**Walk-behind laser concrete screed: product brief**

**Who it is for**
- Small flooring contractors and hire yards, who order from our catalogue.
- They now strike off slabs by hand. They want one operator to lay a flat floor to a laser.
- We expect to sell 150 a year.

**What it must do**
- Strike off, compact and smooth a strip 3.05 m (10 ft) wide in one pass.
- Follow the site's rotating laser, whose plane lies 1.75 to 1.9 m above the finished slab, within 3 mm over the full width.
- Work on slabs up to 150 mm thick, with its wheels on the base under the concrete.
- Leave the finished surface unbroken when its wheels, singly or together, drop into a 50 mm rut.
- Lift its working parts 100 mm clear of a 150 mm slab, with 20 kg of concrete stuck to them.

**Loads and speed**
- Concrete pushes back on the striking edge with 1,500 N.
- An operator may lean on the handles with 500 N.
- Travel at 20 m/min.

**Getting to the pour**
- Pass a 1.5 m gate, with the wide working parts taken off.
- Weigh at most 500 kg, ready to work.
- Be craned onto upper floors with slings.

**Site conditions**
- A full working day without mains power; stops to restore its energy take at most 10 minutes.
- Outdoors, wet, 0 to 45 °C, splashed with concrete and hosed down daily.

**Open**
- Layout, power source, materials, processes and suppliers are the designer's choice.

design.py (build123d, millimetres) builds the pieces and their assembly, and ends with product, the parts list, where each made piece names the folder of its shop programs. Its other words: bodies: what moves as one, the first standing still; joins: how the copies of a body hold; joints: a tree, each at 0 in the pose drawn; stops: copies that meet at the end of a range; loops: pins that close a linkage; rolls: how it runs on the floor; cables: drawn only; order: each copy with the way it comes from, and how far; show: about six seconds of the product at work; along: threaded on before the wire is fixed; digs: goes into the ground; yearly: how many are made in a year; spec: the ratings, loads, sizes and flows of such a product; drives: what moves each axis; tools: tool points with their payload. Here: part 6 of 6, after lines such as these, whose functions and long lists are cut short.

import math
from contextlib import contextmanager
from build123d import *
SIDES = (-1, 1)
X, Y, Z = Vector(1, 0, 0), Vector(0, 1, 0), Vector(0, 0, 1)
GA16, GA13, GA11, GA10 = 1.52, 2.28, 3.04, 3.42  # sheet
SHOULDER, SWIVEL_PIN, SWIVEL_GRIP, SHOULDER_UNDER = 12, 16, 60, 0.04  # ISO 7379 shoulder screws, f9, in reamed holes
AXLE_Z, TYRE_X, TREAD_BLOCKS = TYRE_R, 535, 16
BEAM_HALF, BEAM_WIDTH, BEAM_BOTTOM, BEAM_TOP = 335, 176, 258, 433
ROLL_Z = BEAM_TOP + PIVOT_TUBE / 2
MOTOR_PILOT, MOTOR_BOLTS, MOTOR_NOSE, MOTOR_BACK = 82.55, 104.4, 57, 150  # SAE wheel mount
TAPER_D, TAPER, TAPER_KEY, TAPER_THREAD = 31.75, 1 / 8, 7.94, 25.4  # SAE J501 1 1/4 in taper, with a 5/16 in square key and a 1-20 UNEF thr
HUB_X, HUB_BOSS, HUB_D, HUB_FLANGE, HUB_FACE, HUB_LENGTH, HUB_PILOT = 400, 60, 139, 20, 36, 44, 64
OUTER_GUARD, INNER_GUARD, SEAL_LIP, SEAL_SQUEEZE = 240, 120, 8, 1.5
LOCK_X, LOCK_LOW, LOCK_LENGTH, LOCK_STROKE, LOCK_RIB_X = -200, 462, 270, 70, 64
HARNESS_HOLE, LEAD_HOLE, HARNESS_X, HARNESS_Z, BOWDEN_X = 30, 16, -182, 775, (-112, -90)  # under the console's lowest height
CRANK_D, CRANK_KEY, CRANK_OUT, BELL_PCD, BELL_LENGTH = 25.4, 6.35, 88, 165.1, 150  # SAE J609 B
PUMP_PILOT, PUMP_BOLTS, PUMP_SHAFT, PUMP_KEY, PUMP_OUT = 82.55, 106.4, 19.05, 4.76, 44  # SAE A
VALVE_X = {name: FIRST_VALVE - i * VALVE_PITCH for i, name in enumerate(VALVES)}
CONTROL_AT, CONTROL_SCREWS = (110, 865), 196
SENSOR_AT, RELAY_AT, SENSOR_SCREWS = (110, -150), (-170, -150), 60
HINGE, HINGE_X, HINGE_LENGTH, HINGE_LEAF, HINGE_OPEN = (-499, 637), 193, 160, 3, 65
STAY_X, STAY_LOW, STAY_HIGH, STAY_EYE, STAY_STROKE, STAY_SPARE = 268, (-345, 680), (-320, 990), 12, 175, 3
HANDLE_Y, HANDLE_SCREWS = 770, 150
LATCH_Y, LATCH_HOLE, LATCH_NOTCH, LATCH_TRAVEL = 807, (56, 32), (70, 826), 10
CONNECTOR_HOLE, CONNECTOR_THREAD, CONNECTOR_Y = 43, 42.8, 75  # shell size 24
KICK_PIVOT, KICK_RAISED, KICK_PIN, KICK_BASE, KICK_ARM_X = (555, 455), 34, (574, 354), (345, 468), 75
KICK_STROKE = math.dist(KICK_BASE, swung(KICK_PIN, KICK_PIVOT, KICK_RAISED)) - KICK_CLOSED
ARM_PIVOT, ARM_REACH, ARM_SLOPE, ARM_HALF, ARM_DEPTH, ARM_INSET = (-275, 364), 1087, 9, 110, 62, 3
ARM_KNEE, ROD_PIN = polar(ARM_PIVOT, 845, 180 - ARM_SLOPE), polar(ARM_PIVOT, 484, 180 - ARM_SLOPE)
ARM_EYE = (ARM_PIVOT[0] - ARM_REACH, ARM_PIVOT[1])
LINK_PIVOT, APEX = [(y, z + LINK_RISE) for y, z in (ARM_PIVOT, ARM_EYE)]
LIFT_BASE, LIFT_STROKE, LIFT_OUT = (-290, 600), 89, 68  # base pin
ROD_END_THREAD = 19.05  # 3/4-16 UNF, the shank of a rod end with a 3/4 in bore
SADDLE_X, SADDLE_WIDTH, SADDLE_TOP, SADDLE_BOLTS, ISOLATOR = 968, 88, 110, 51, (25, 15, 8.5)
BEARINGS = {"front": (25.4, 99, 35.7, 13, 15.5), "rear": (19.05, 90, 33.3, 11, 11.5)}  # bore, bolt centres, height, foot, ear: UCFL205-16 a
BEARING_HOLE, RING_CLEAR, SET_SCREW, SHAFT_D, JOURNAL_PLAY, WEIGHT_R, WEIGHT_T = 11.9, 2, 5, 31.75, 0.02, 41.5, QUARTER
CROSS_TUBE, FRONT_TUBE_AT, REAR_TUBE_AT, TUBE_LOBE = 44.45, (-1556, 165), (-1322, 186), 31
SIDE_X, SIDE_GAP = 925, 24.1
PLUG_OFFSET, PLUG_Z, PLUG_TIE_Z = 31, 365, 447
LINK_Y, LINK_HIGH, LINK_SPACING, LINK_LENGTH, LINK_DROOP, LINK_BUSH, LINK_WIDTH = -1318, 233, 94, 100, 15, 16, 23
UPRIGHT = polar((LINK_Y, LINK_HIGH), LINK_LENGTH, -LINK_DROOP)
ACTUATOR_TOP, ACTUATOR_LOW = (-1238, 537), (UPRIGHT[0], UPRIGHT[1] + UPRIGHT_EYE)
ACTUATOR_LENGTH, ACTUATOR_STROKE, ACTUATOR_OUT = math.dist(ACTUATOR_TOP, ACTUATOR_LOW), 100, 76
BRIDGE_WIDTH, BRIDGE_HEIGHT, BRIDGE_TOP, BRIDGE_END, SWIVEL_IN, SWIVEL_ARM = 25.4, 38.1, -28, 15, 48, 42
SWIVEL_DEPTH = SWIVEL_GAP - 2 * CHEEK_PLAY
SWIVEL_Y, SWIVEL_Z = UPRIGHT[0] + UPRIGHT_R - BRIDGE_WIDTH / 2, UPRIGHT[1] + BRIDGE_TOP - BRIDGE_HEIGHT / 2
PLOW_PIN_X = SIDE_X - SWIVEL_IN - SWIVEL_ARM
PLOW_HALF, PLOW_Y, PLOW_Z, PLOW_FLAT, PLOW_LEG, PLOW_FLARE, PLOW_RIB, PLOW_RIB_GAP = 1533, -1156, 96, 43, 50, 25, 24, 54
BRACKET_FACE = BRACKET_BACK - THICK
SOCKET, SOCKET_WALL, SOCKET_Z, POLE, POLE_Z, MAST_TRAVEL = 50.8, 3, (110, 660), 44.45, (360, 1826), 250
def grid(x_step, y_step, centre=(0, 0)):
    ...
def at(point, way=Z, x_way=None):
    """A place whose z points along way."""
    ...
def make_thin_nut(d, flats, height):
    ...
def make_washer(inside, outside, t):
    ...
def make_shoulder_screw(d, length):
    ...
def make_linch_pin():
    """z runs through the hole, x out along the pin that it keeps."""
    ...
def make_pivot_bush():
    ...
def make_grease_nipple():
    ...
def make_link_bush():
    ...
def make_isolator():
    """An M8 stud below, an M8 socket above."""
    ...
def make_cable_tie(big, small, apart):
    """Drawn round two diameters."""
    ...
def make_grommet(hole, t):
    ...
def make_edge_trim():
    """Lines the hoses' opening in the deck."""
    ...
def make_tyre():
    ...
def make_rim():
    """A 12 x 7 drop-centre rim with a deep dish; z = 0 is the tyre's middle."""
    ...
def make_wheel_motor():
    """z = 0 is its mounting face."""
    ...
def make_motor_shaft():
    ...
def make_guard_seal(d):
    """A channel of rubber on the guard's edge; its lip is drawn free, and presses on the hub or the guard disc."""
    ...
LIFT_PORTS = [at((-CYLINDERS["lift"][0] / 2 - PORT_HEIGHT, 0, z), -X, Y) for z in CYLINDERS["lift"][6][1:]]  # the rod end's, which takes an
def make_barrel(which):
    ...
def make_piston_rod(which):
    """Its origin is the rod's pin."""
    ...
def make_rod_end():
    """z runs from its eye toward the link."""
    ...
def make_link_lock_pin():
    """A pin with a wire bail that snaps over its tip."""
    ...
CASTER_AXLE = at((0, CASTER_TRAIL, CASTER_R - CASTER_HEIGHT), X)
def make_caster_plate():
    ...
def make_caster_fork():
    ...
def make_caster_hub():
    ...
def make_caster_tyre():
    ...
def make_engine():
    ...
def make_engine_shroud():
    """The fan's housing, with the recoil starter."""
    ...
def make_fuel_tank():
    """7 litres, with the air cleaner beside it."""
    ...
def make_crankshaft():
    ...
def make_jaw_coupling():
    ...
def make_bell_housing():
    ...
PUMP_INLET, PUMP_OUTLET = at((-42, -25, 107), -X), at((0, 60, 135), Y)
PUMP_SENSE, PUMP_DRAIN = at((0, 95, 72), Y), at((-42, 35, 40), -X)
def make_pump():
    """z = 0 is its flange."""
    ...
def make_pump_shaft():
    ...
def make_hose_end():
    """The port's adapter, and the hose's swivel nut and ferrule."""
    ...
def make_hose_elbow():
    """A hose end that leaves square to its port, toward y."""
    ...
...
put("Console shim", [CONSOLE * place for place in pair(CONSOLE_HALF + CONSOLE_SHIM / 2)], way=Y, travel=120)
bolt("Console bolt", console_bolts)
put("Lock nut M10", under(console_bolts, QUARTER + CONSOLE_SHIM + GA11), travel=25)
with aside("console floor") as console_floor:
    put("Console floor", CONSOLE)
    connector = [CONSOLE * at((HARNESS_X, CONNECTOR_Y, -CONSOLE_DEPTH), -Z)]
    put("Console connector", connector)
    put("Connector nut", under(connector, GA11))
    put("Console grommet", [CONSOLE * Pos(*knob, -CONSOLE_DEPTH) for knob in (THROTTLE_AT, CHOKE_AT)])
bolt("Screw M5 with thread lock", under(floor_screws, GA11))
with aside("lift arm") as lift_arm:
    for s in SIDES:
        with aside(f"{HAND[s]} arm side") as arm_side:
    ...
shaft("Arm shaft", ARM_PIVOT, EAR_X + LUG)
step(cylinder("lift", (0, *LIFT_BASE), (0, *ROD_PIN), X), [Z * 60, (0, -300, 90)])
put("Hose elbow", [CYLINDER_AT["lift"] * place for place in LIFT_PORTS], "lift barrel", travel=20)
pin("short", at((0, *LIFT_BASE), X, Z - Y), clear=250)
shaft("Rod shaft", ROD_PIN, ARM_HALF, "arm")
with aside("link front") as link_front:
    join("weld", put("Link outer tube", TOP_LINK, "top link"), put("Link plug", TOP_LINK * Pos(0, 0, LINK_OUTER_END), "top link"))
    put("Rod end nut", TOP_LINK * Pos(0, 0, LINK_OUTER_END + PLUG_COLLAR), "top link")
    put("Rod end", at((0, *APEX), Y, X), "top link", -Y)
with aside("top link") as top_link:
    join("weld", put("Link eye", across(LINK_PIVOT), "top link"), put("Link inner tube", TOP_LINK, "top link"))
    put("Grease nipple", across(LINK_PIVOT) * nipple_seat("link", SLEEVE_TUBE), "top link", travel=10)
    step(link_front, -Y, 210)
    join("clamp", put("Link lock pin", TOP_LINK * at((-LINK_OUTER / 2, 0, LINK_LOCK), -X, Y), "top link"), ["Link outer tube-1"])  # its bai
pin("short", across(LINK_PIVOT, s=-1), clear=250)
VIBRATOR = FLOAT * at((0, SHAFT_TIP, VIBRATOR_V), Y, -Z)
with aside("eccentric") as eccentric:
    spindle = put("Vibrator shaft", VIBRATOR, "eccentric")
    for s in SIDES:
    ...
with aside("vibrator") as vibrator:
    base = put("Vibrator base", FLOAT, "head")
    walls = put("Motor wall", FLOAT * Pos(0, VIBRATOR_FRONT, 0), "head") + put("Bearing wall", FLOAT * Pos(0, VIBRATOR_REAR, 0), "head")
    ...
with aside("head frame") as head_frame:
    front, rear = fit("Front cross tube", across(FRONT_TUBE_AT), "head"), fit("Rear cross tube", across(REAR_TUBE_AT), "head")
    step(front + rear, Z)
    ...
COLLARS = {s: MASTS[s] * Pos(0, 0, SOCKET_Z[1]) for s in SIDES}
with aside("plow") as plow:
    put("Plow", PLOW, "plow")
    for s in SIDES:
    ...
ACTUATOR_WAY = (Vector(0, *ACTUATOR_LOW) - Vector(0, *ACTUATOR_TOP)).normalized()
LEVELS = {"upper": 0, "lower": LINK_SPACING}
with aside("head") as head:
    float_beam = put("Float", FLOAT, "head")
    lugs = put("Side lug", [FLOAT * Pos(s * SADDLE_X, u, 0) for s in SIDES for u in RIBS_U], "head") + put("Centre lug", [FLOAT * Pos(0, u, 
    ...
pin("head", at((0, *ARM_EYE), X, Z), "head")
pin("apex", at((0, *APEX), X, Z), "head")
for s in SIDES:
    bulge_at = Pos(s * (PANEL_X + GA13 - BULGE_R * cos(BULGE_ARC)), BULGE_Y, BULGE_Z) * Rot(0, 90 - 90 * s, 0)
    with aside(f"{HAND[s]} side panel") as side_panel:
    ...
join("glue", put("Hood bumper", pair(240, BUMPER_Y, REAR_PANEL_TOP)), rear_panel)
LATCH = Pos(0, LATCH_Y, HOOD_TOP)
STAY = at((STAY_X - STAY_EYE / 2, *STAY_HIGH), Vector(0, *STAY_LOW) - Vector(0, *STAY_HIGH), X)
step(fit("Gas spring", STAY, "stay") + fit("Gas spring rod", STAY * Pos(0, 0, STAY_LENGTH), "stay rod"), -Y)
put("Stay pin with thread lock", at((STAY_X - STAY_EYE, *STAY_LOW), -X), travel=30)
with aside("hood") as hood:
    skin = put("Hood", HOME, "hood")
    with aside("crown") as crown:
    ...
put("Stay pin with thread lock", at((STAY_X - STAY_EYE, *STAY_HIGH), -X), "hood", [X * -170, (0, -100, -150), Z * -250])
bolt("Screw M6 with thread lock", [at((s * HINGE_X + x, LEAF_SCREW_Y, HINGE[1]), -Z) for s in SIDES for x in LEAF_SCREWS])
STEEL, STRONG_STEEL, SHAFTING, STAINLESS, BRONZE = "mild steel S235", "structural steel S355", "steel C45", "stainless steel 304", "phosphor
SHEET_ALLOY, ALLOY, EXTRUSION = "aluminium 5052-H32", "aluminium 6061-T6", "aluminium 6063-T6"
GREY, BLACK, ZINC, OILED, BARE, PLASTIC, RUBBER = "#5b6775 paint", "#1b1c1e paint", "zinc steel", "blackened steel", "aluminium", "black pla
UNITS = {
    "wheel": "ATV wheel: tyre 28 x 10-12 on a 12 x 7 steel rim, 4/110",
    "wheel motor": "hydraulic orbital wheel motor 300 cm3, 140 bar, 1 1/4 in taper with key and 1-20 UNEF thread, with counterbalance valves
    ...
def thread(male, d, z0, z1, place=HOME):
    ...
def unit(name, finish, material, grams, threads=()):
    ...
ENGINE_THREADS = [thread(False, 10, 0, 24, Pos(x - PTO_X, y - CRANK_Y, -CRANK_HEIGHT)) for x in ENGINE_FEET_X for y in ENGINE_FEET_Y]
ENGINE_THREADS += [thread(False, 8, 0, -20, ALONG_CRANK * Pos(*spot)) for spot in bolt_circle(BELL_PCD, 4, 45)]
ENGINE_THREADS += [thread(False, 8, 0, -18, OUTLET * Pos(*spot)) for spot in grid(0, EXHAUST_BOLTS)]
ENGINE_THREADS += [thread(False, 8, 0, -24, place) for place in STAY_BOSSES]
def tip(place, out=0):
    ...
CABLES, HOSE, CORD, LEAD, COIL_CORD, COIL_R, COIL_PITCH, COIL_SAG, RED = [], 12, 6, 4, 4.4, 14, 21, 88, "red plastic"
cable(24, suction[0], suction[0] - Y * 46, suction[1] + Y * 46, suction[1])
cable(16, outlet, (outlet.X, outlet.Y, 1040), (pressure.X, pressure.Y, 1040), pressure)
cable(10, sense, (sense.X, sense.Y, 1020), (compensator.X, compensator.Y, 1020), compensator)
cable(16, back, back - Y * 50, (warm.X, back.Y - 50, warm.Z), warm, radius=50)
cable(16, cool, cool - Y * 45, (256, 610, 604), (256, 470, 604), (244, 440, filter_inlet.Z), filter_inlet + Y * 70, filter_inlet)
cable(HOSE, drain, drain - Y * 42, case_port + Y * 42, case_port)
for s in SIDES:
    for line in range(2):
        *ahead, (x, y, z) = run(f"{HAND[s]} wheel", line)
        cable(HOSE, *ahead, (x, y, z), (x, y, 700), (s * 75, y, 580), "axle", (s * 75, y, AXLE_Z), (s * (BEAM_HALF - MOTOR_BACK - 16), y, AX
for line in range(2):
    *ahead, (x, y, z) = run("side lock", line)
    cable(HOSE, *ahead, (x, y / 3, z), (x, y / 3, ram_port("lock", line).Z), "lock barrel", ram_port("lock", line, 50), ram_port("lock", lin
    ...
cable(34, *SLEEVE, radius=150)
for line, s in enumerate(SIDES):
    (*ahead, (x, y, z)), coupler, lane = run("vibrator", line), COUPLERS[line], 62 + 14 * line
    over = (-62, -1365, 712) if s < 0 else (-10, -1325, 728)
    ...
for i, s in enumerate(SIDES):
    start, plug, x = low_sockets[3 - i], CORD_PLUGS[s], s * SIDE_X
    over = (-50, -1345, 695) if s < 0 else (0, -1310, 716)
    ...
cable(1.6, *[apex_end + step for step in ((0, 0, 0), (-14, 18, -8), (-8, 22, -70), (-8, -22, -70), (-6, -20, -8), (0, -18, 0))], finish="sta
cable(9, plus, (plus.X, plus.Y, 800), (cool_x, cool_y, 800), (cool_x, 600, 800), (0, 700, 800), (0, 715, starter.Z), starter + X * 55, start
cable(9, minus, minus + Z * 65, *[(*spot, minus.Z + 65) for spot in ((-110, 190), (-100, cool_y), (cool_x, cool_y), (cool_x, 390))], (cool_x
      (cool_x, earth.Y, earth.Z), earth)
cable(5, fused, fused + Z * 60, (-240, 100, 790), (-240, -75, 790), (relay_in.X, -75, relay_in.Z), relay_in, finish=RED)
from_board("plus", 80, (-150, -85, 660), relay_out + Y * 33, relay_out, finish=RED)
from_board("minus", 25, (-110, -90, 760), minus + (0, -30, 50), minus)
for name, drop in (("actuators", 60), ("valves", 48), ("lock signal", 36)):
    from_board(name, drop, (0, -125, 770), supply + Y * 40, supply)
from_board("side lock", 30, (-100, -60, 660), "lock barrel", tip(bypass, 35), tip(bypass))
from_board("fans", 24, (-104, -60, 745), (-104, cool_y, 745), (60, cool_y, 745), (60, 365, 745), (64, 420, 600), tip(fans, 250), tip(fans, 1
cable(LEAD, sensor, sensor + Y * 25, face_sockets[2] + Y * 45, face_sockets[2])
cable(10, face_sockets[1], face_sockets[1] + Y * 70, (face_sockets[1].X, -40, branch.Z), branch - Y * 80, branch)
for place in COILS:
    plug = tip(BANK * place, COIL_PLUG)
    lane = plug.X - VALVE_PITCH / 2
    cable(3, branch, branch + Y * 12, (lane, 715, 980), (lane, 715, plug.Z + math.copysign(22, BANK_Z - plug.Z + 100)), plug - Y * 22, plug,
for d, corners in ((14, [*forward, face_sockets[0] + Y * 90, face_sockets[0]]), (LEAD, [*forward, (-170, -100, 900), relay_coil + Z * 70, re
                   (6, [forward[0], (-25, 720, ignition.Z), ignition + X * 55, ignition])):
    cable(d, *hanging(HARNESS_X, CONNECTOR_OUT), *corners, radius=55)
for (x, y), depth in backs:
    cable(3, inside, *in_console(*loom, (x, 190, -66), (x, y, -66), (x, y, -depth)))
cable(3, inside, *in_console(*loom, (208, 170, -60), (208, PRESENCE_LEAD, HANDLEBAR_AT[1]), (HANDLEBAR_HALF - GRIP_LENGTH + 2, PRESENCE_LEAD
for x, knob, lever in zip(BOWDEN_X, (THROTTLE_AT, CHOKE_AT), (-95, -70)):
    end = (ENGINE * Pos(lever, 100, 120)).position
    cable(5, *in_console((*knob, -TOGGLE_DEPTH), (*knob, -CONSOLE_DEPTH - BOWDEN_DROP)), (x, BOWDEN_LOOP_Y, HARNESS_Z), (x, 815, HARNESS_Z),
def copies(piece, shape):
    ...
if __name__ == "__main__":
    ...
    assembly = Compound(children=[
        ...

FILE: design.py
        *copies("Shaft washer", make_washer(10.5, 30, 3)),  # Shaft washer
        *copies("Hub nut", make_thin_nut(TAPER_THREAD, 36.5, 14)),  # Hub nut
        *copies("Bulkhead nut", make_thin_nut(22, 27, 7)),  # Bulkhead nut
        *copies("Panel nut M22", make_thin_nut(22, 27, 5)),  # Panel nut M22
        *copies("Panel nut M12", make_thin_nut(12, 15, 3)),  # Panel nut M12
        *copies("Link pin", make_shoulder_screw(SHOULDER, 40)),  # Link pin
        *copies("Swivel pin", make_shoulder_screw(SWIVEL_PIN, SWIVEL_GRIP)),  # Swivel pin
        *copies("Wing screw", make_wing_screw()),  # Wing screw
        *copies("Linch pin", make_linch_pin()),  # Linch pin
        *copies("Hitch clip", make_hitch_clip()),  # Hitch clip
        *copies("Link lock pin", make_link_lock_pin()),  # Link lock pin
        *copies("Rod end", make_rod_end()),  # Rod end
        *copies("Link bush", make_link_bush()),  # Link bush
        *copies("Eye bush", make_link_bush()),  # Eye bush
        *copies("Pivot bush", make_pivot_bush()),  # Pivot bush
        *copies("Grease nipple", make_grease_nipple()),  # Grease nipple
        *copies("Isolator", make_isolator()),  # Isolator
        *copies("Cable tie", make_cable_tie(CROSS_TUBE, 8, CROSS_TUBE / 2 + 4)),  # Cable tie
        *copies("Plug tie", make_cable_tie(29, 26, PLUG_OFFSET)),  # Plug tie
        *copies("Tyre", make_tyre()),  # Tyre
        *copies("Rim", make_rim()),  # Rim
        *copies("Wheel motor", make_wheel_motor()),  # Wheel motor
        *copies("Wheel motor shaft", make_motor_shaft()),  # Wheel motor shaft
        *copies("Outer guard seal", make_guard_seal(OUTER_GUARD)),  # Outer guard seal
        *copies("Inner guard seal", make_guard_seal(INNER_GUARD)),  # Inner guard seal
        *copies("Lift cylinder", make_barrel("lift")),  # Lift cylinder
        *copies("Lift piston rod", make_piston_rod("lift")),  # Lift piston rod
        *copies("Lock cylinder", make_barrel("lock")),  # Lock cylinder
        *copies("Lock piston rod", make_piston_rod("lock")),  # Lock piston rod
        *copies("Kickstand cylinder", make_barrel("kickstand")),  # Kickstand cylinder
        *copies("Kickstand piston rod", make_piston_rod("kickstand")),  # Kickstand piston rod
        *copies("Caster plate", make_caster_plate()),  # Caster plate
        *copies("Caster fork", make_caster_fork()),  # Caster fork
        *copies("Caster hub", make_caster_hub()),  # Caster hub
        *copies("Caster tyre", make_caster_tyre()),  # Caster tyre
        *copies("Engine", make_engine()),  # Engine
        *copies("Engine shroud", make_engine_shroud()),  # Engine shroud
        *copies("Fuel tank", make_fuel_tank()),  # Fuel tank
        *copies("Crankshaft", make_crankshaft()),  # Crankshaft
        *copies("Jaw coupling", make_jaw_coupling()),  # Jaw coupling
        *copies("Bell housing", make_bell_housing()),  # Bell housing
        *copies("Pump", make_pump()),  # Pump
        *copies("Pump shaft", make_pump_shaft()),  # Pump shaft
        *copies("Hose end", make_hose_end()),  # Hose end
        *copies("Hose elbow", make_hose_elbow()),  # Hose elbow
        *copies("Suction hose end", make_suction_hose_end()),  # Suction hose end
        *copies("Port plug", make_port_plug()),  # Port plug
        *copies("Valve bank", make_valve_bank()),  # Valve bank
        *copies("Oil cooler", make_oil_cooler()),  # Oil cooler
        *copies("Filler cap", make_filler_cap()),  # Filler cap
        *copies("Return filter", make_return_filter()),  # Return filter
        *copies("Quick coupler", make_quick_coupler()),  # Quick coupler
        *copies("Motor elbow", make_motor_elbow()),  # Motor elbow
        *copies("Vibrator motor", make_vibrator_motor()),  # Vibrator motor
        *copies("Vibrator motor shaft", make_vibrator_motor_shaft()),  # Vibrator motor shaft
        *copies("Vibrator coupling", make_vibrator_coupling()),  # Vibrator coupling
        *copies("Shaft key", make_shaft_key()),  # Shaft key
        *copies("Blanking plug", make_blanking_plug()),  # Blanking plug
        *copies("Front bearing", make_bearing_housing("front")),  # Front bearing
        *copies("Front bearing ring", make_bearing_ring("front")),  # Front bearing ring
        *copies("Rear bearing", make_bearing_housing("rear")),  # Rear bearing
        *copies("Rear bearing ring", make_bearing_ring("rear")),  # Rear bearing ring
        *copies("Actuator", make_actuator()),  # Actuator
        *copies("Actuator rod", make_actuator_rod()),  # Actuator rod
        *copies("Pipe clamp half", make_pipe_clamp_half()),  # Pipe clamp half
        *copies("Pipe clamp cover", make_pipe_clamp_cover()),  # Pipe clamp cover
        *copies("Clamp lever", make_clamp_lever()),  # Clamp lever
        *copies("Receiver", make_receiver()),  # Receiver
        *copies("Receiver window", make_receiver_window()),  # Receiver window
        *copies("Receiver clamp", make_receiver_clamp()),  # Receiver clamp
        *copies("Receiver knob", make_receiver_knob()),  # Receiver knob
        *copies("Receiver plug", make_receiver_plug()),  # Receiver plug
        *copies("Hinge", make_hinge_fixed()),  # Hinge
        *copies("Hinge leaf", make_hinge_moving()),  # Hinge leaf
        *copies("Gas spring", make_gas_spring()),  # Gas spring
        *copies("Gas spring rod", make_gas_spring_rod()),  # Gas spring rod
        *copies("Stay pin with thread lock", make_shoulder_screw(8, STAY_EYE)),  # Stay pin with thread lock
        *copies("Edge trim", make_edge_trim()),  # Edge trim
        *copies("Console grommet", make_grommet(LEAD_HOLE, GA11)),  # Console grommet
        *copies("Hood handle", make_hood_handle()),  # Hood handle
        *copies("Hood bumper", make_bumper()),  # Hood bumper
        *copies("Hood latch", make_hood_latch()),  # Hood latch
        *copies("Hood latch pawl", make_latch_pawl()),  # Hood latch pawl
        *copies("Post fuse", make_post_fuse()),  # Post fuse
        *copies("Battery", make_battery()),  # Battery
        *copies("Laser control box", make_flanged_box(CONTROL_SCREWS, CONTROL_BOX, CONTROL_SOCKETS, CONTROL_FACE)),  # Laser control box
        *copies("Level sensor", make_flanged_box(SENSOR_SCREWS, SENSOR_BOX, [0])),  # Level sensor
        *copies("Power relay", make_flanged_box(SENSOR_SCREWS, RELAY_BOX, RELAY_SOCKETS)),  # Power relay
        *copies("Relay box", make_relay_box()),  # Relay box
        *copies("Relay box lid", make_relay_box_lid()),  # Relay box lid
        *copies("Console connector", make_console_connector()),  # Console connector
        *copies("Connector nut", make_thin_nut(CONNECTOR_THREAD, 50, 6)),  # Connector nut
        *copies("Cord plug", make_cord_plug()),  # Cord plug
        *copies("Harness grommet", make_grommet(HARNESS_HOLE, GA13)),  # Harness grommet
        *copies("Throttle grommet", make_grommet(LEAD_HOLE, GA13)),  # Throttle grommet
        *copies("Rocker switch", make_rocker()),  # Rocker switch
        *copies("Red rocker switch", make_rocker()),  # Red rocker switch
        *copies("Stop button", make_stop_button()),  # Stop button
        *copies("Key switch", make_key_switch()),  # Key switch
        *copies("Push button", make_push_button()),  # Push button
        *copies("Toggle switch", make_toggle()),  # Toggle switch
        *copies("Throttle", make_throttle()),  # Throttle
        *copies("Choke", make_choke()),  # Choke
        *copies("Hour meter", make_hour_meter()),  # Hour meter
        *copies("Bubble level", make_bubble_level()),  # Bubble level
        *copies("Grip", make_grip()),  # Grip
        *copies("Presence switch", make_presence_switch()),  # Presence switch
    ])

MADE = [
    (STEEL, GREY, ["Deck", "Side frame", "Front tube", "Top tube", "Arm ear", "Roll hanger", "Keel", "Lock tower", "Lock rib", "Rear rib",
        "Battery tray", "Engine riser", "Centre post", "Lifting eye", "Bulkhead", "Nose bracket", "Frame stay lug", "Rear panel", "Rear upright",
        "Guard rail", "Guard bar", "Guard leg", "Tail bar", "Skid", "Axle beam", "Motor plate", "Inner guard", "Outer guard", "Lock lug",
        "Lock pad", "Kickstand lever", "Kickstand arm", "Caster platform", "Arm side", "Arm sleeve", "Arm cheek", "Arm bottom", "Arm top", "Link eye",
        "Link inner tube", "Link outer tube", "Link plug", "Valve plate", "Rack stud", "Cooler duct"]),
    (STRONG_STEEL, GREY, ["Roll tube", "Kickstand tube", "Arm tube", "Arm nose tube", "Upright plate", "Bridge"]),
    (STEEL, ZINC, ["Battery bar"]),
    (STEEL, OILED, ["Vibrator shaft", "Eccentric weight"]),
    (SHAFTING, ZINC, ["Short pin", "Roll pin", "Head pin", "Apex pin", "Arm shaft", "Rod shaft", "Kickstand shaft", "Hub"]),
    (STAINLESS, "stainless steel", ["Tail pipe", "Tail pipe stay", "Exhaust flange"]),
    (BRONZE, GREY, ["Swivel", "Slotted swivel"]),
    (SHEET_ALLOY, GREY, ["Hood", "Hood crown", "Console", "Console floor", "Vibrator cover", "Left tower plate", "Right tower plate",
        "Coupler bracket", "Saddle", "Wing", "Guard disc", "Vibrator base", "Vibrator floor"]),
    (SHEET_ALLOY, BLACK, ["Side panel", "Bulge", "Bulge end", "Service door", "Round mesh", "Front mesh"]),
    (SHEET_ALLOY, BARE, ["Tank bottom", "Tank top", "Tank foot", "Console shim"]),
    (ALLOY, GREY, ["Hood stay lug", "Handlebar", "Front cross tube", "Rear cross tube", "Side plate", "Head foot", "Floor lug", "Side lug",
        "Centre lug", "Plow link", "Plow bracket", "Plow web", "Plow cheek", "Plow bar", "Mast plate", "Mast socket", "Wheel extension",
        "Vibrator rib", "Motor wall", "Bearing wall", "Motor bracket"]),
    (ALLOY, BARE, ["Tank boss", "Drain boss", "Mast pole"]),
    (ALLOY, BLACK, ["Left mast clamp", "Right mast clamp"]),
    (EXTRUSION, GREY, ["Float", "Plow"]),
    ("HDPE", "white plastic", ["Left float cap", "Right float cap"]),
    ("FR4", "green", ["Relay board"]),
    (SHEET_ALLOY, BARE, ["Heat shield"]),  # left bright, so that it throws the heat back
]
BOUGHT = {
    "Bolt M6x20": {"bought": "ISO4017 M6x20"},
    "Tank bolt with thread lock": {"bought": "ISO4017 M6x16"},
    "Pipe clamp bolt with thread lock": {"bought": "ISO4017 M6x80"},
    "Panel bolt with thread lock": {"bought": "ISO4017 M8x16"},
    "Isolator bolt with thread lock": {"bought": "ISO4017 M8x14"},
    "Bolt M8x20": {"bought": "ISO4017 M8x20"},
    "Bolt M8x25": {"bought": "ISO4017 M8x25"},
    "Bell housing bolt with thread lock": {"bought": "ISO4017 M8x25"},
    "Valve bank bolt with thread lock": {"bought": "ISO4017 M8x25"},
    "Exhaust bolt with lock washer": {"bought": "ISO4017 M8x25"},
    "Shaft bolt with thread lock": {"bought": "ISO4017 M10x20"},
    "Bolt M10x25": {"bought": "ISO4017 M10x25"},
    "Console bolt": {"bought": "ISO4017 M10x30"},
    "Vibrator bolt": {"bought": "ISO4017 M10x30"},
    "Front bearing bolt": {"bought": "ISO4017 M10x55"},
    "Rear bearing bolt": {"bought": "ISO4017 M10x45"},
    "Engine bolt with thread lock": {"bought": "ISO4017 M10x25"},
    "Pump bolt with thread lock": {"bought": "ISO4017 M10x25"},
    "Wheel motor bolt with thread lock": {"bought": "ISO4017 M12x30"},
    "Lug bolt with thread lock": {"bought": "ISO4017 M12x30"},
    "Cap screw with thread lock": {"bought": "ISO4762 M10x25"},
    "Extension screw with thread lock": {"bought": "ISO4762 M12x35"},
    "Board screw with thread lock": {"bought": "ISO7380 M3x6"},
    "Screw M5 with thread lock": {"bought": "ISO7380 M5x10"},
    "Screw M6 with thread lock": {"bought": "ISO7380 M6x10"},
    "Wing bolt": {"bought": "ISO7380 M8x20"},
    "Plow screw with thread lock": {"bought": "ISO7380 M8x25"},
    "Float cap screw": {"bought": "TAPPING 4.2x13"},
    "Lock nut M6": {"bought": "ISO7040 M6"},
    "Lock nut M8": {"bought": "ISO7040 M8"},
    "Lock nut M10": {"bought": "ISO7040 M10"},
    "Lock nut M12": {"bought": "ISO7040 M12"},
    "Washer M8": {"bought": "ISO7089 M8"},
    "Washer M10": {"bought": "ISO7089 M10"},
    "Washer M12": {"bought": "ISO7089 M12"},
    "Wedge lock washer": unit("wedge lock washer pair M8, DIN 25201", ZINC, "steel", 2),
    "Clinch nut M5": {"bought": "CLINCH M5"},
    "Clinch nut M6": {"bought": "CLINCH M6"},
    "Clinch stud M6": {"bought": "STUD M6x18"},
    "Set screw with thread lock": {"bought": "ISO4026 M5x5"},
    "Rod end nut": unit("jam nut 3/4-16 UNF", ZINC, "steel", 35, [thread(False, ROD_END_THREAD, 0, 10.7)]),
    "Weld nut M8": unit("hexagon weld nut DIN 929 M8", GREY, "steel", 5, [thread(False, 8, 0, 6.5)]),
    "Mast plug": unit("ribbed plug for 44.45 tube, bore 41.3", "#5b6775 plastic", "LDPE", 6),
    "Battery bolt with thread lock": unit("hexagon bolt DIN 931 M6 x 170", ZINC, "steel", 40, [thread(True, 6, -146, -170)]),
    "Shaft washer": unit("large washer ISO 7093 M10", ZINC, "steel", 15),
    "Hub nut": unit("all-metal self-locking axle nut 1-20 UNEF", ZINC, "steel", 70, [thread(False, TAPER_THREAD, 0, 14)]),
    "Bulkhead nut": unit("bulkhead nut M22 x 1.5", ZINC, "steel", 15, [thread(False, 22, 0, 7)]),
    "Panel nut M22": unit("panel nut M22 x 1.5", PLASTIC, "PA6", 2, [thread(False, 22, 0, 5)]),
    "Panel nut M12": unit("panel nut M12", ZINC, "brass", 2, [thread(False, 12, 0, 3)]),
    "Link pin": unit("stainless shoulder screw ISO 7379 12 x 40, M10", "stainless steel", "stainless steel", 60, [thread(True, 10, -40, -56)]),
    "Swivel pin": unit("stainless shoulder screw ISO 7379 16 x 60, M12", "stainless steel", "stainless steel", 145, [thread(True, 12, -SWIVEL_GRIP, -SWIVEL_GRIP - 18)]),
    "Wing screw": unit("wing screw DIN 316 M5 x 8", "blackened steel", "steel", 9, [thread(True, 5, 0, -8)]),
    "Linch pin": unit("linch pin clip 4.5 DIN 11023", ZINC, "spring steel", 15),
    "Hitch clip": {**unit("R hitch pin clip 3 DIN 11024", ZINC, "spring steel", 10), "flexible": True},
    "Link lock pin": unit("wire lock pin clip 8 x 32", ZINC, "spring steel", 22),
    "Rod end": unit("rod end, 3/4 in bore, 3/4-16 UNF male, long shank", ZINC, "steel", 260, [thread(True, ROD_END_THREAD, 24, 88)]),
    "Link bush": unit("sintered bronze bush 12 x 16 x 23", "bronze", "sintered bronze", 15),
    "Eye bush": unit("plastic plain bearing 12 x 16 x 23", PLASTIC, "acetal (POM)", 3),
    "Pivot bush": unit("flanged oil-impregnated sintered bronze bush 19.05 x 23.81 x 25.4", "bronze", "sintered bronze", 38),
    "Grease nipple": unit("grease nipple DIN 71412 A M6, taper thread", ZINC, "steel", 3, [thread(True, 6, 0, -5.5)]),
    "Isolator": unit("bonded rubber isolator 25 x 15, M8 male and female", RUBBER, "rubber NR", 30, [thread(True, 8, 0, -18), thread(False, 8, ISOLATOR[1], ISOLATOR[1] - ISOLATOR[2])]),
    "Cable tie": unit("cable tie 4.8 x 200", PLASTIC, "PA6", 1),
    "Plug tie": unit("cable tie 4.8 x 160", PLASTIC, "PA6", 1),
    "Tyre": unit(UNITS["wheel"], RUBBER, "rubber NR", 11500),
    "Rim": unit(UNITS["wheel"], GREY, "steel", 4300),
    "Wheel motor": unit(UNITS["wheel motor"], BLACK, "cast iron", 11750, [thread(False, 12, 0, -24, Pos(*spot)) for spot in grid(MOTOR_BOLTS, MOTOR_BOLTS)]),
    "Wheel motor shaft": unit(UNITS["wheel motor"], "steel", "steel", 750, [thread(True, TAPER_THREAD, HUB_X - BEAM_HALF + HUB_LENGTH - 2, HUB_X - BEAM_HALF + HUB_LENGTH + 16)]),
    "Outer guard seal": unit("edge seal strip with wiper lip, 760 long", RUBBER, "rubber NBR", 60),
    "Inner guard seal": unit("edge seal strip with wiper lip, 380 long", RUBBER, "rubber NBR", 30),
    "Lift cylinder": unit(UNITS["lift"], GREY, "steel", 4600, [thread(False, 14, 0, -13, place) for place in LIFT_PORTS]),
    "Lift piston rod": unit(UNITS["lift"], "chrome", "steel", 1400),
    "Lock cylinder": unit(UNITS["lock"], GREY, "steel", 1900),
    "Lock piston rod": unit(UNITS["lock"], "chrome", "steel", 700),
    "Kickstand cylinder": unit(UNITS["kickstand"], GREY, "steel", 2500),
    "Kickstand piston rod": unit(UNITS["kickstand"], "chrome", "steel", 600),
    "Caster plate": unit(UNITS["caster"], ZINC, "steel", 650),
    "Caster fork": unit(UNITS["caster"], ZINC, "steel", 1000),
    "Caster hub": unit(UNITS["caster"], ZINC, "steel", 600),
    "Caster tyre": unit(UNITS["caster"], RUBBER, "rubber NR", 800),
    "Engine": unit(UNITS["engine"], "aluminium", "aluminium", 30800, ENGINE_THREADS),
    "Engine shroud": unit(UNITS["engine"], "dark red paint", "steel", 3500),
    "Fuel tank": unit(UNITS["engine"], BLACK, "steel", 3000),
    "Crankshaft": unit(UNITS["engine"], "steel", "steel", 700),
    "Jaw coupling": unit("jaw coupling L099, bores 25.4 and 19.05, keyed", "steel", "sintered steel", 1100),
    "Bell housing": unit("bell housing, SAE J609 B to SAE A", "aluminium", "aluminium", 1900, [thread(False, 10, BELL_LENGTH, BELL_LENGTH - 20, Pos(*spot)) for spot in grid(PUMP_BOLTS, 0)]),
    "Pump": unit(UNITS["pump"], BLACK, "cast iron", 9000, [thread(False, 22, 0, -16, PUMP_INLET), *[thread(False, 14, 0, -14, place) for place in (PUMP_OUTLET, PUMP_SENSE, PUMP_DRAIN)]]),
    "Pump shaft": unit(UNITS["pump"], "steel", "steel", 200),
    "Hose end": unit("port adapter M14 x 1.5, ISO 9974, with a crimped 37 degree swivel-nut hose end", ZINC, "steel", 90, [thread(True, 14, 0, -11)]),
    "Hose elbow": unit("adjustable 90 degree port adapter M14 x 1.5 with a crimped 37 degree swivel-nut hose end", ZINC, "steel", 120, [thread(True, 14, 0, -11)]),
    "Suction hose end": unit("hose barb adapter M22 x 1.5, ISO 9974, with worm-drive clip", ZINC, "steel", 110, [thread(True, 22, 0, -11)]),
    "Port plug": unit("port plug M14 x 1.5, with face seal, ISO 9974", ZINC, "steel", 28, [thread(True, 14, 0, -11)]),
    "Valve bank": unit("load-sensing sectional valve bank 40 L/min with inlet relief at 160 bar: six proportional spools, A and B open to tank at rest, "
                       "each with pressure compensator, signal limiter and two coils 12 V 20 W", BLACK, "cast iron", 20000, [thread(False, 14, 0, -14, place) for place in BANK_PORTS]),
    "Oil cooler": unit("oil cooler 50 W/K with bypass, thermostat and two guarded fans 12 V 18 W", BLACK, "aluminium", 3200, [thread(False, 14, 0, -14, place) for place in COOLER_PORTS]),
    "Filler cap": unit("filler and breather cap with dipstick, M22 x 1.5", PLASTIC, "PA6", 90, [thread(True, 22, 0, -13)]),
    "Return filter": unit("spin-on return filter 10 micron with head, bypass and outlet pipe", "white paint", "steel", 1400, [thread(True, 22, 0, -13)]),
    "Quick coupler": unit("hydraulic quick coupler ISO 7241 A 3/8, bulkhead", ZINC, "steel", 420, [thread(True, 22, 0, -18)]),
    "Motor elbow": unit("hose elbow M14 x 1.5", ZINC, "steel", 130, [thread(True, 14, 0, -10)]),
    "Vibrator motor": unit(UNITS["vibrator motor"], GREY, "aluminium", 1380, [thread(False, 14, 0, -12, at((s * VIB_MOTOR_HALF, -VIB_MOTOR_DROP, VIB_PORT), X * s)) for s in SIDES]),
    "Vibrator motor shaft": unit(UNITS["vibrator motor"], "steel", "steel", 65),
    "Vibrator coupling": unit("jaw coupling size 14, 7.5 N m, 19000 rpm, bores 12.7, keyed, with set screws", "aluminium", "aluminium", 50),
    "Shaft key": unit("parallel key 3.175 x 3.175 x 9.4", "steel", "steel", 1),
    "Blanking plug": unit("snap-in blanking plug for a 16 hole", PLASTIC, "LDPE", 1),
    "Front bearing": unit(UNITS["front bearing"], GREY, "cast iron", 480),
    "Front bearing ring": unit(UNITS["front bearing"], "steel", "bearing steel", 120, [thread(False, SET_SCREW, BEARINGS["front"][0] / 2, BEARINGS["front"][0] / 2 + 5, set_screw_hole("front"))]),
    "Rear bearing": unit(UNITS["rear bearing"], GREY, "cast iron", 340),
    "Rear bearing ring": unit(UNITS["rear bearing"], "steel", "bearing steel", 120, [thread(False, SET_SCREW, BEARINGS["rear"][0] / 2, BEARINGS["rear"][0] / 2 + 5, set_screw_hole("rear"))]),
    "Actuator": unit(UNITS["actuator"], "aluminium", "aluminium", 1050),
    "Actuator rod": unit(UNITS["actuator"], "stainless steel", "stainless steel", 250),
    "Pipe clamp half": unit("pipe clamp half DIN 3015-1, 50.8", "dark grey plastic", "PP", 35),
    "Pipe clamp cover": unit("pipe clamp cover plate DIN 3015-1, size 6", ZINC, "steel", 58),
    "Clamp lever": unit("adjustable clamping lever M8 x 25", BLACK, "zinc", 80, [thread(True, 8, 0, -25)]),
    "Receiver": unit(UNITS["receiver"], "#9a968c plastic", "PC", 1300),
    "Receiver window": unit(UNITS["receiver"], "#6e2f45 plastic", "PC", 150),
    "Receiver clamp": unit(UNITS["receiver"], PLASTIC, "aluminium", 350),
    "Receiver knob": unit(UNITS["receiver"], PLASTIC, "PA6", 50),
    "Receiver plug": unit(UNITS["receiver"], PLASTIC, "PA6", 40),
    "Hinge": unit(UNITS["hinge"], GREY, "steel", 260),
    "Hinge leaf": unit(UNITS["hinge"], GREY, "steel", 210),
    "Gas spring": unit(UNITS["stay"], BLACK, "steel", 160),
    "Gas spring rod": unit(UNITS["stay"], "chrome", "steel", 120),
    "Stay pin with thread lock": unit("shoulder screw ISO 7379 8 x 12, M6", OILED, "steel", 12, [thread(True, 6, -STAY_EYE, -STAY_EYE - 11)]),
    "Edge trim": unit("grommet strip for 3 to 4 sheet, 540 long", RUBBER, "rubber NBR", 18),
    "Console grommet": unit("grommet for a 16 hole in 3 sheet", RUBBER, "rubber NBR", 1),
    "Hood handle": unit("pull handle, 150 centres, M6 brass inserts", PLASTIC, "PA6", 70, [thread(False, 6, 0, 11, Pos(*spot)) for spot in grid(HANDLE_SCREWS, 0)]),
    "Hood bumper": unit("self-adhesive rubber bumper 20 x 12", RUBBER, "rubber EPDM", 4),
    "Hood latch": unit(UNITS["latch"], PLASTIC, "PA6", 25),
    "Hood latch pawl": unit(UNITS["latch"], PLASTIC, "PA6", 10),
    "Post fuse": unit("insulated battery post clamp with 40 A fuse", "red plastic", "brass", 70),
    "Battery": unit("lead-acid starter battery 12 V 32 Ah, group U1", PLASTIC, "PP", 10500),
    "Laser control box": unit("laser control box 12 V, two actuator drivers 10 A, twelve valve drivers 2 A and a relay output", BLACK, "aluminium", 1500),
    "Level sensor": unit("two-axis level sensor 12 V", PLASTIC, "PA6", 120),
    "Power relay": unit("power relay 12 V 50 A", PLASTIC, "PA6", 110),
    "Relay box": unit("sealed polyester enclosure IP67 200 x 150 x 50 with brass inserts and seven cable glands", "light grey plastic", "PBT-GF30", 500,
                      [thread(False, size, 0, -8, place) for size, places in ((3, BOARD_BOSSES), (5, LID_BOSSES)) for place in places]),
    "Relay box lid": unit("lid with moulded-in gasket for the IP67 enclosure 200 x 150", "light grey plastic", "PBT-GF30", 180),
    "Console connector": unit("sealed round connector, shell size 24, 47 ways, 13 A, with plug and backshell", PLASTIC, "PA6", 130, [thread(True, CONNECTOR_THREAD, 0, -14)]),
    "Connector nut": unit("panel nut for shell size 24", PLASTIC, "PA6", 6, [thread(False, CONNECTOR_THREAD, 0, 6)]),
    "Cord plug": unit("in-line round connector, 5 ways, 13 A", PLASTIC, "PA6", 60),
    "Harness grommet": unit("grommet for a 30 hole", RUBBER, "rubber NBR", 3),
    "Throttle grommet": unit("grommet for a 16 hole", RUBBER, "rubber NBR", 1),
    "Rocker switch": unit("sealed rocker switch 12 V 20 A", PLASTIC, "PA6", 25),
    "Red rocker switch": unit("sealed rocker switch 12 V 20 A, red", "red plastic", "PA6", 25),
    "Stop button": unit("emergency stop button 22 mm, 1 NC and 1 NO, 10 A", "red plastic", "PA6", 60, [thread(True, 22, 0, -14)]),
    "Key switch": unit("key switch 22 mm, off-run-start, 12 V 15 A", "chrome", "zinc", 80, [thread(True, 22, 0, -14)]),
    "Push button": unit("push button 22 mm, 12 V 10 A", PLASTIC, "PA6", 35, [thread(True, 22, 0, -14)]),
    "Toggle switch": unit("sealed toggle switch 12 V 15 A", PLASTIC, "brass", 25, [thread(True, 12, 0, -12)]),
    "Throttle": unit("twist-lock throttle cable with T-handle", PLASTIC, "steel", 150, [thread(True, 12, 0, -12)]),
    "Choke": unit("choke cable with knob", PLASTIC, "steel", 45, [thread(True, 12, 0, -12)]),
    "Hour meter": unit("hour meter 52 mm, 12 V", PLASTIC, "ABS", 60),
    "Bubble level": unit("bull's-eye level 44", "chrome", "acrylic", 25),
    "Grip": unit("rubber hand grip for 25.4 tube", RUBBER, "rubber EPDM", 80),
    "Presence switch": unit("operator presence switch with lever and bar clamp, 12 V 5 A", GREY, "aluminium", 140),
}


def hinge(name, on, moves, point, axis=X, **words):
    return {"name": name, "type": "hinge", "on": on, "moves": moves, "at": point, "axis": axis, **words}

def slide(name, on, moves, point, axis, travel, **words):
    return {"name": name, "type": "slide", "on": on, "moves": moves, "at": point, "axis": axis, "range": travel, **words}


def loop(a, b, point, axis=X, **words):
    return {"between": [a, b], "at": point, "axis": axis, **words}


def drive(joint, fixed, moving, rated, peak, speed, brake=True):
    return {"joint": joint, "by": [fixed, moving], "rated": rated, "peak": peak, "speed": speed, "brake": brake}


RAMS = {"lift": [-LIFT_OUT, LIFT_STROKE - LIFT_OUT], "lock": [-LOCK_STROKE / 2, LOCK_STROKE / 2], "kickstand": [-KICK_STROKE, 0]}
STAY_TRAVEL, UNLATCHED = [-STAY_SPARE, STAY_STROKE - STAY_SPARE], {"hood latch": LATCH_TRAVEL}
PLOW_TRAVEL = [ACTUATOR_OUT - ACTUATOR_STROKE, ACTUATOR_OUT]
JOINTS = [
    hinge("frame roll", "frame", "axle", (0, 0, ROLL_Z), Y, range=[-10, 10]),
    *[hinge(f"{HAND[s]} wheel", "axle", f"{HAND[s]} wheel", (s * TYRE_X, 0, AXLE_Z), -X) for s in SIDES],
    hinge("engine", "frame", "crank", CRANK.position),
    hinge("kickstand", "frame", "kickstand", (0, *KICK_PIVOT), range=[-KICK_RAISED, 0]),
    hinge("caster swivel", "kickstand", "caster fork", CASTER.position, axis_of(CASTER), holds_by="load"),
    hinge("caster wheel", "caster fork", "caster wheel", (CASTER * CASTER_AXLE).position),
    hinge("hood", "frame", "hood", (0, *HINGE), range=[0, HINGE_OPEN], after=UNLATCHED, holds_by=["Gas spring-1", "Gas spring rod-1"]),
    slide("hood latch", "hood", "latch pawl", LATCH.position, -Y, [0, LATCH_TRAVEL], holds_by="hand"),
    hinge("stay", "hood", "stay", STAY.position),
    slide("stay stroke", "stay", "stay rod", STAY.position, axis_of(STAY), STAY_TRAVEL, after=UNLATCHED),
    hinge("lift", "frame", "arm", (0, *ARM_PIVOT), -X, range=[-5, 16]),
    hinge("head pitch", "arm", "head", (0, *ARM_EYE)),
    hinge("top link", "frame", "top link", (0, *LINK_PIVOT)),
    hinge("vibrator", "head", "eccentric", VIBRATOR.position, axis_of(VIBRATOR)),
]
LOOPS = [loop("top link", "head", (0, *APEX)), loop("lift rod", "arm", (0, *ROD_PIN)), loop("lock rod", "axle", LOCK_PINS[1], Y), loop("kickstand rod", "kickstand", (0, *KICK_EYE))]
STOPS = [{"joint": "hood", "at": 0, "between": ["Hood-1", "Hood bumper-1"]}, {"joint": "hood", "at": HINGE_OPEN, "between": ["Hinge leaf-1", "Hinge-1"]}]
LOOPS.append(loop("stay rod", "frame", (STAY.position.X, *STAY_LOW)))
STOPS += [{"joint": "stay stroke", "at": end, "between": ["Gas spring rod-1", "Gas spring-1"]} for end in STAY_TRAVEL]
STOPS += [{"joint": "hood latch", "at": end, "between": ["Hood latch pawl-1", "Hood latch-1"]} for end in (0, LATCH_TRAVEL)]
for which, place in CYLINDER_AT.items():
    JOINTS.append(hinge(f"{which} cylinder", "frame", f"{which} barrel", place.position, Plane(place).x_dir))
    JOINTS.append(slide(f"{which} stroke", f"{which} barrel", f"{which} rod", place.position, axis_of(place), RAMS[which]))
    STOPS += [{"joint": f"{which} stroke", "at": end, "between": [f"{which.title()} piston rod-1", f"{which.title()} cylinder-1"]} for end in RAMS[which]]
for i, s in enumerate(SIDES, 1):
    side, x = HAND[s], s * SIDE_X
    JOINTS += [hinge(f"{side} {level} link", "head", f"{side} {level} link", (x, LINK_Y, LINK_HIGH - drop)) for level, drop in LEVELS.items()]
    JOINTS += [
        hinge(f"{side} upright", f"{side} upper link", f"{side} upright", (x, *UPRIGHT)),
        hinge(f"{side} actuator", "head", f"{side} actuator", (x, *ACTUATOR_TOP)),
        slide(f"{side} plow height", f"{side} actuator", f"{side} actuator rod", (x, *ACTUATOR_LOW), -ACTUATOR_WAY, PLOW_TRAVEL),
        hinge(f"{side} swivel", f"{side} upright", f"{side} swivel", (s * (SIDE_X - SWIVEL_IN), SWIVEL_Y, SWIVEL_Z), Z),
    ]
    LOOPS += [loop(f"{side} lower link", f"{side} upright", (x, UPRIGHT[0], UPRIGHT[1] - LINK_SPACING)), loop(f"{side} actuator rod", f"{side} upright", (x, *ACTUATOR_LOW))]
    STOPS += [{"joint": f"{side} plow height", "at": end, "between": [f"Actuator rod-{i}", f"Actuator-{i}"]} for end in PLOW_TRAVEL]
PLOW_PIN_Y = BRACKET_FACE - SWIVEL_DEPTH / 2
JOINTS.append(hinge("plow roll", "left swivel", "plow", (-PLOW_PIN_X, PLOW_PIN_Y, SWIVEL_Z), Y))
LOOPS.append(loop("right swivel", "plow", (PLOW_PIN_X, PLOW_PIN_Y, SWIVEL_Z), Y, type="slot", along=X))
JOINTS += [slide(f"{HAND[s]} mast", "plow", f"{HAND[s]} mast", COLLARS[s].position, Z, [0, MAST_TRAVEL], comes_out=True, holds_by=[f"{HAND[s].title()} mast clamp-1", f"Mast pole-{i}"])
           for i, s in enumerate(SIDES, 1)]

product = {
    "name": "Walk-behind laser concrete screed",
    "yearly": 150,
    "pieces": {**{name: {"folder": name.lower().replace(" ", "_"), "material": material, "finish": finish} for material, finish, names in MADE for name in names}, **BOUGHT},
    "bodies": BODIES,
    "joins": JOINS,
    "joints": JOINTS,
    "loops": LOOPS,
    "stops": STOPS,
    "drives": [  # the brake of a hydraulic drive is its counterbalance valve
        drive("engine", "Engine-1", "Crankshaft-1", 27, 27, 3600 * 6, brake=False),
        *[drive(f"{HAND[s]} wheel", f"Wheel motor-{i}", f"Wheel motor shaft-{i}", 300, 580, 54) for i, s in enumerate(SIDES, 1)],
        drive("frame roll", "Lock cylinder-1", "Lock piston rod-1", 700, 840, 10),
        drive("lift", "Lift cylinder-1", "Lift piston rod-1", 1800, 2200, 5),
        drive("kickstand", "Kickstand cylinder-1", "Kickstand piston rod-1", 480, 540, 20),
        *[drive(f"{HAND[s]} plow height", f"Actuator-{i}", f"Actuator rod-{i}", 1100, 1500, 25) for i, s in enumerate(SIDES, 1)],
        drive("vibrator", "Vibrator motor-1", "Vibrator motor shaft-1", 2.5, 3.8, 5500 * 6, brake=False),
    ],
    "tools": [{"on": "Plow-1", "at": [0, PLOW_Y, PLOW_Z], "payload_kg": 20}],
    # It stands on its wheels and its float, and on its kickstand once the head is off. To carry the head clear, the operator bears down on the
    # grips with some 170 N, the tanks being full. While it screeds, the kickstand is up and the side lock is free: the body pitches about the
    # axle and rolls on its pin, so that the float rides on the concrete that the plow has cut to the laser, whatever the wheels meet. The lift
    # cylinder then only keeps the body level, by the level sensor.
    "rolls": {"along": Y, "wheels": [["left wheel", "Tyre-1"], ["right wheel", "Tyre-2"]]},
    "digs": ["Plow-1", "Wing-1", "Wing-2", "Float-1"],
    "cables": CABLES,
    "order": ORDER,
    "show": [
        {"move": {"lift": 12, "left plow height": 50, "right plow height": 50}, "seconds": 0.9},
        {"move": {"roll": -400}, "seconds": 0.8},
        {"move": {"lift": 0, "left plow height": 10, "right plow height": 20}, "seconds": 0.9},
        {"move": {"roll": 250, "vibrator": 1800, "engine": 1440, "left plow height": 18, "right plow height": 8}, "seconds": 1.3, "steady": True},
        {"move": {"roll": 900, "vibrator": 3600, "engine": 2880, "left plow height": 12, "right plow height": 12}, "seconds": 1.3, "steady": True},
        {"move": {"kickstand": -KICK_RAISED}, "seconds": 1},
    ],
    "spec": {
        "grams": 392000,
        "volts": 12,
        "use": "vehicle, outdoor, wet",
        "celsius": [0, 45],
        "loads": [{"on": "Plow-1", "newtons": 1500, "way": -Y}, {"on": "Handlebar-1", "newtons": 500, "way": -Z}, {"in": "Valve bank-1", "bar": 140}],
        "flows": [{"of": "oil", "bar": 140, "in": tip(BANK * INLET_PORTS[0], 20), "out": tip(BANK * GALLERY, INLET_X - VALVE_X["vibrator"]), "bore": 3}],
    },
}
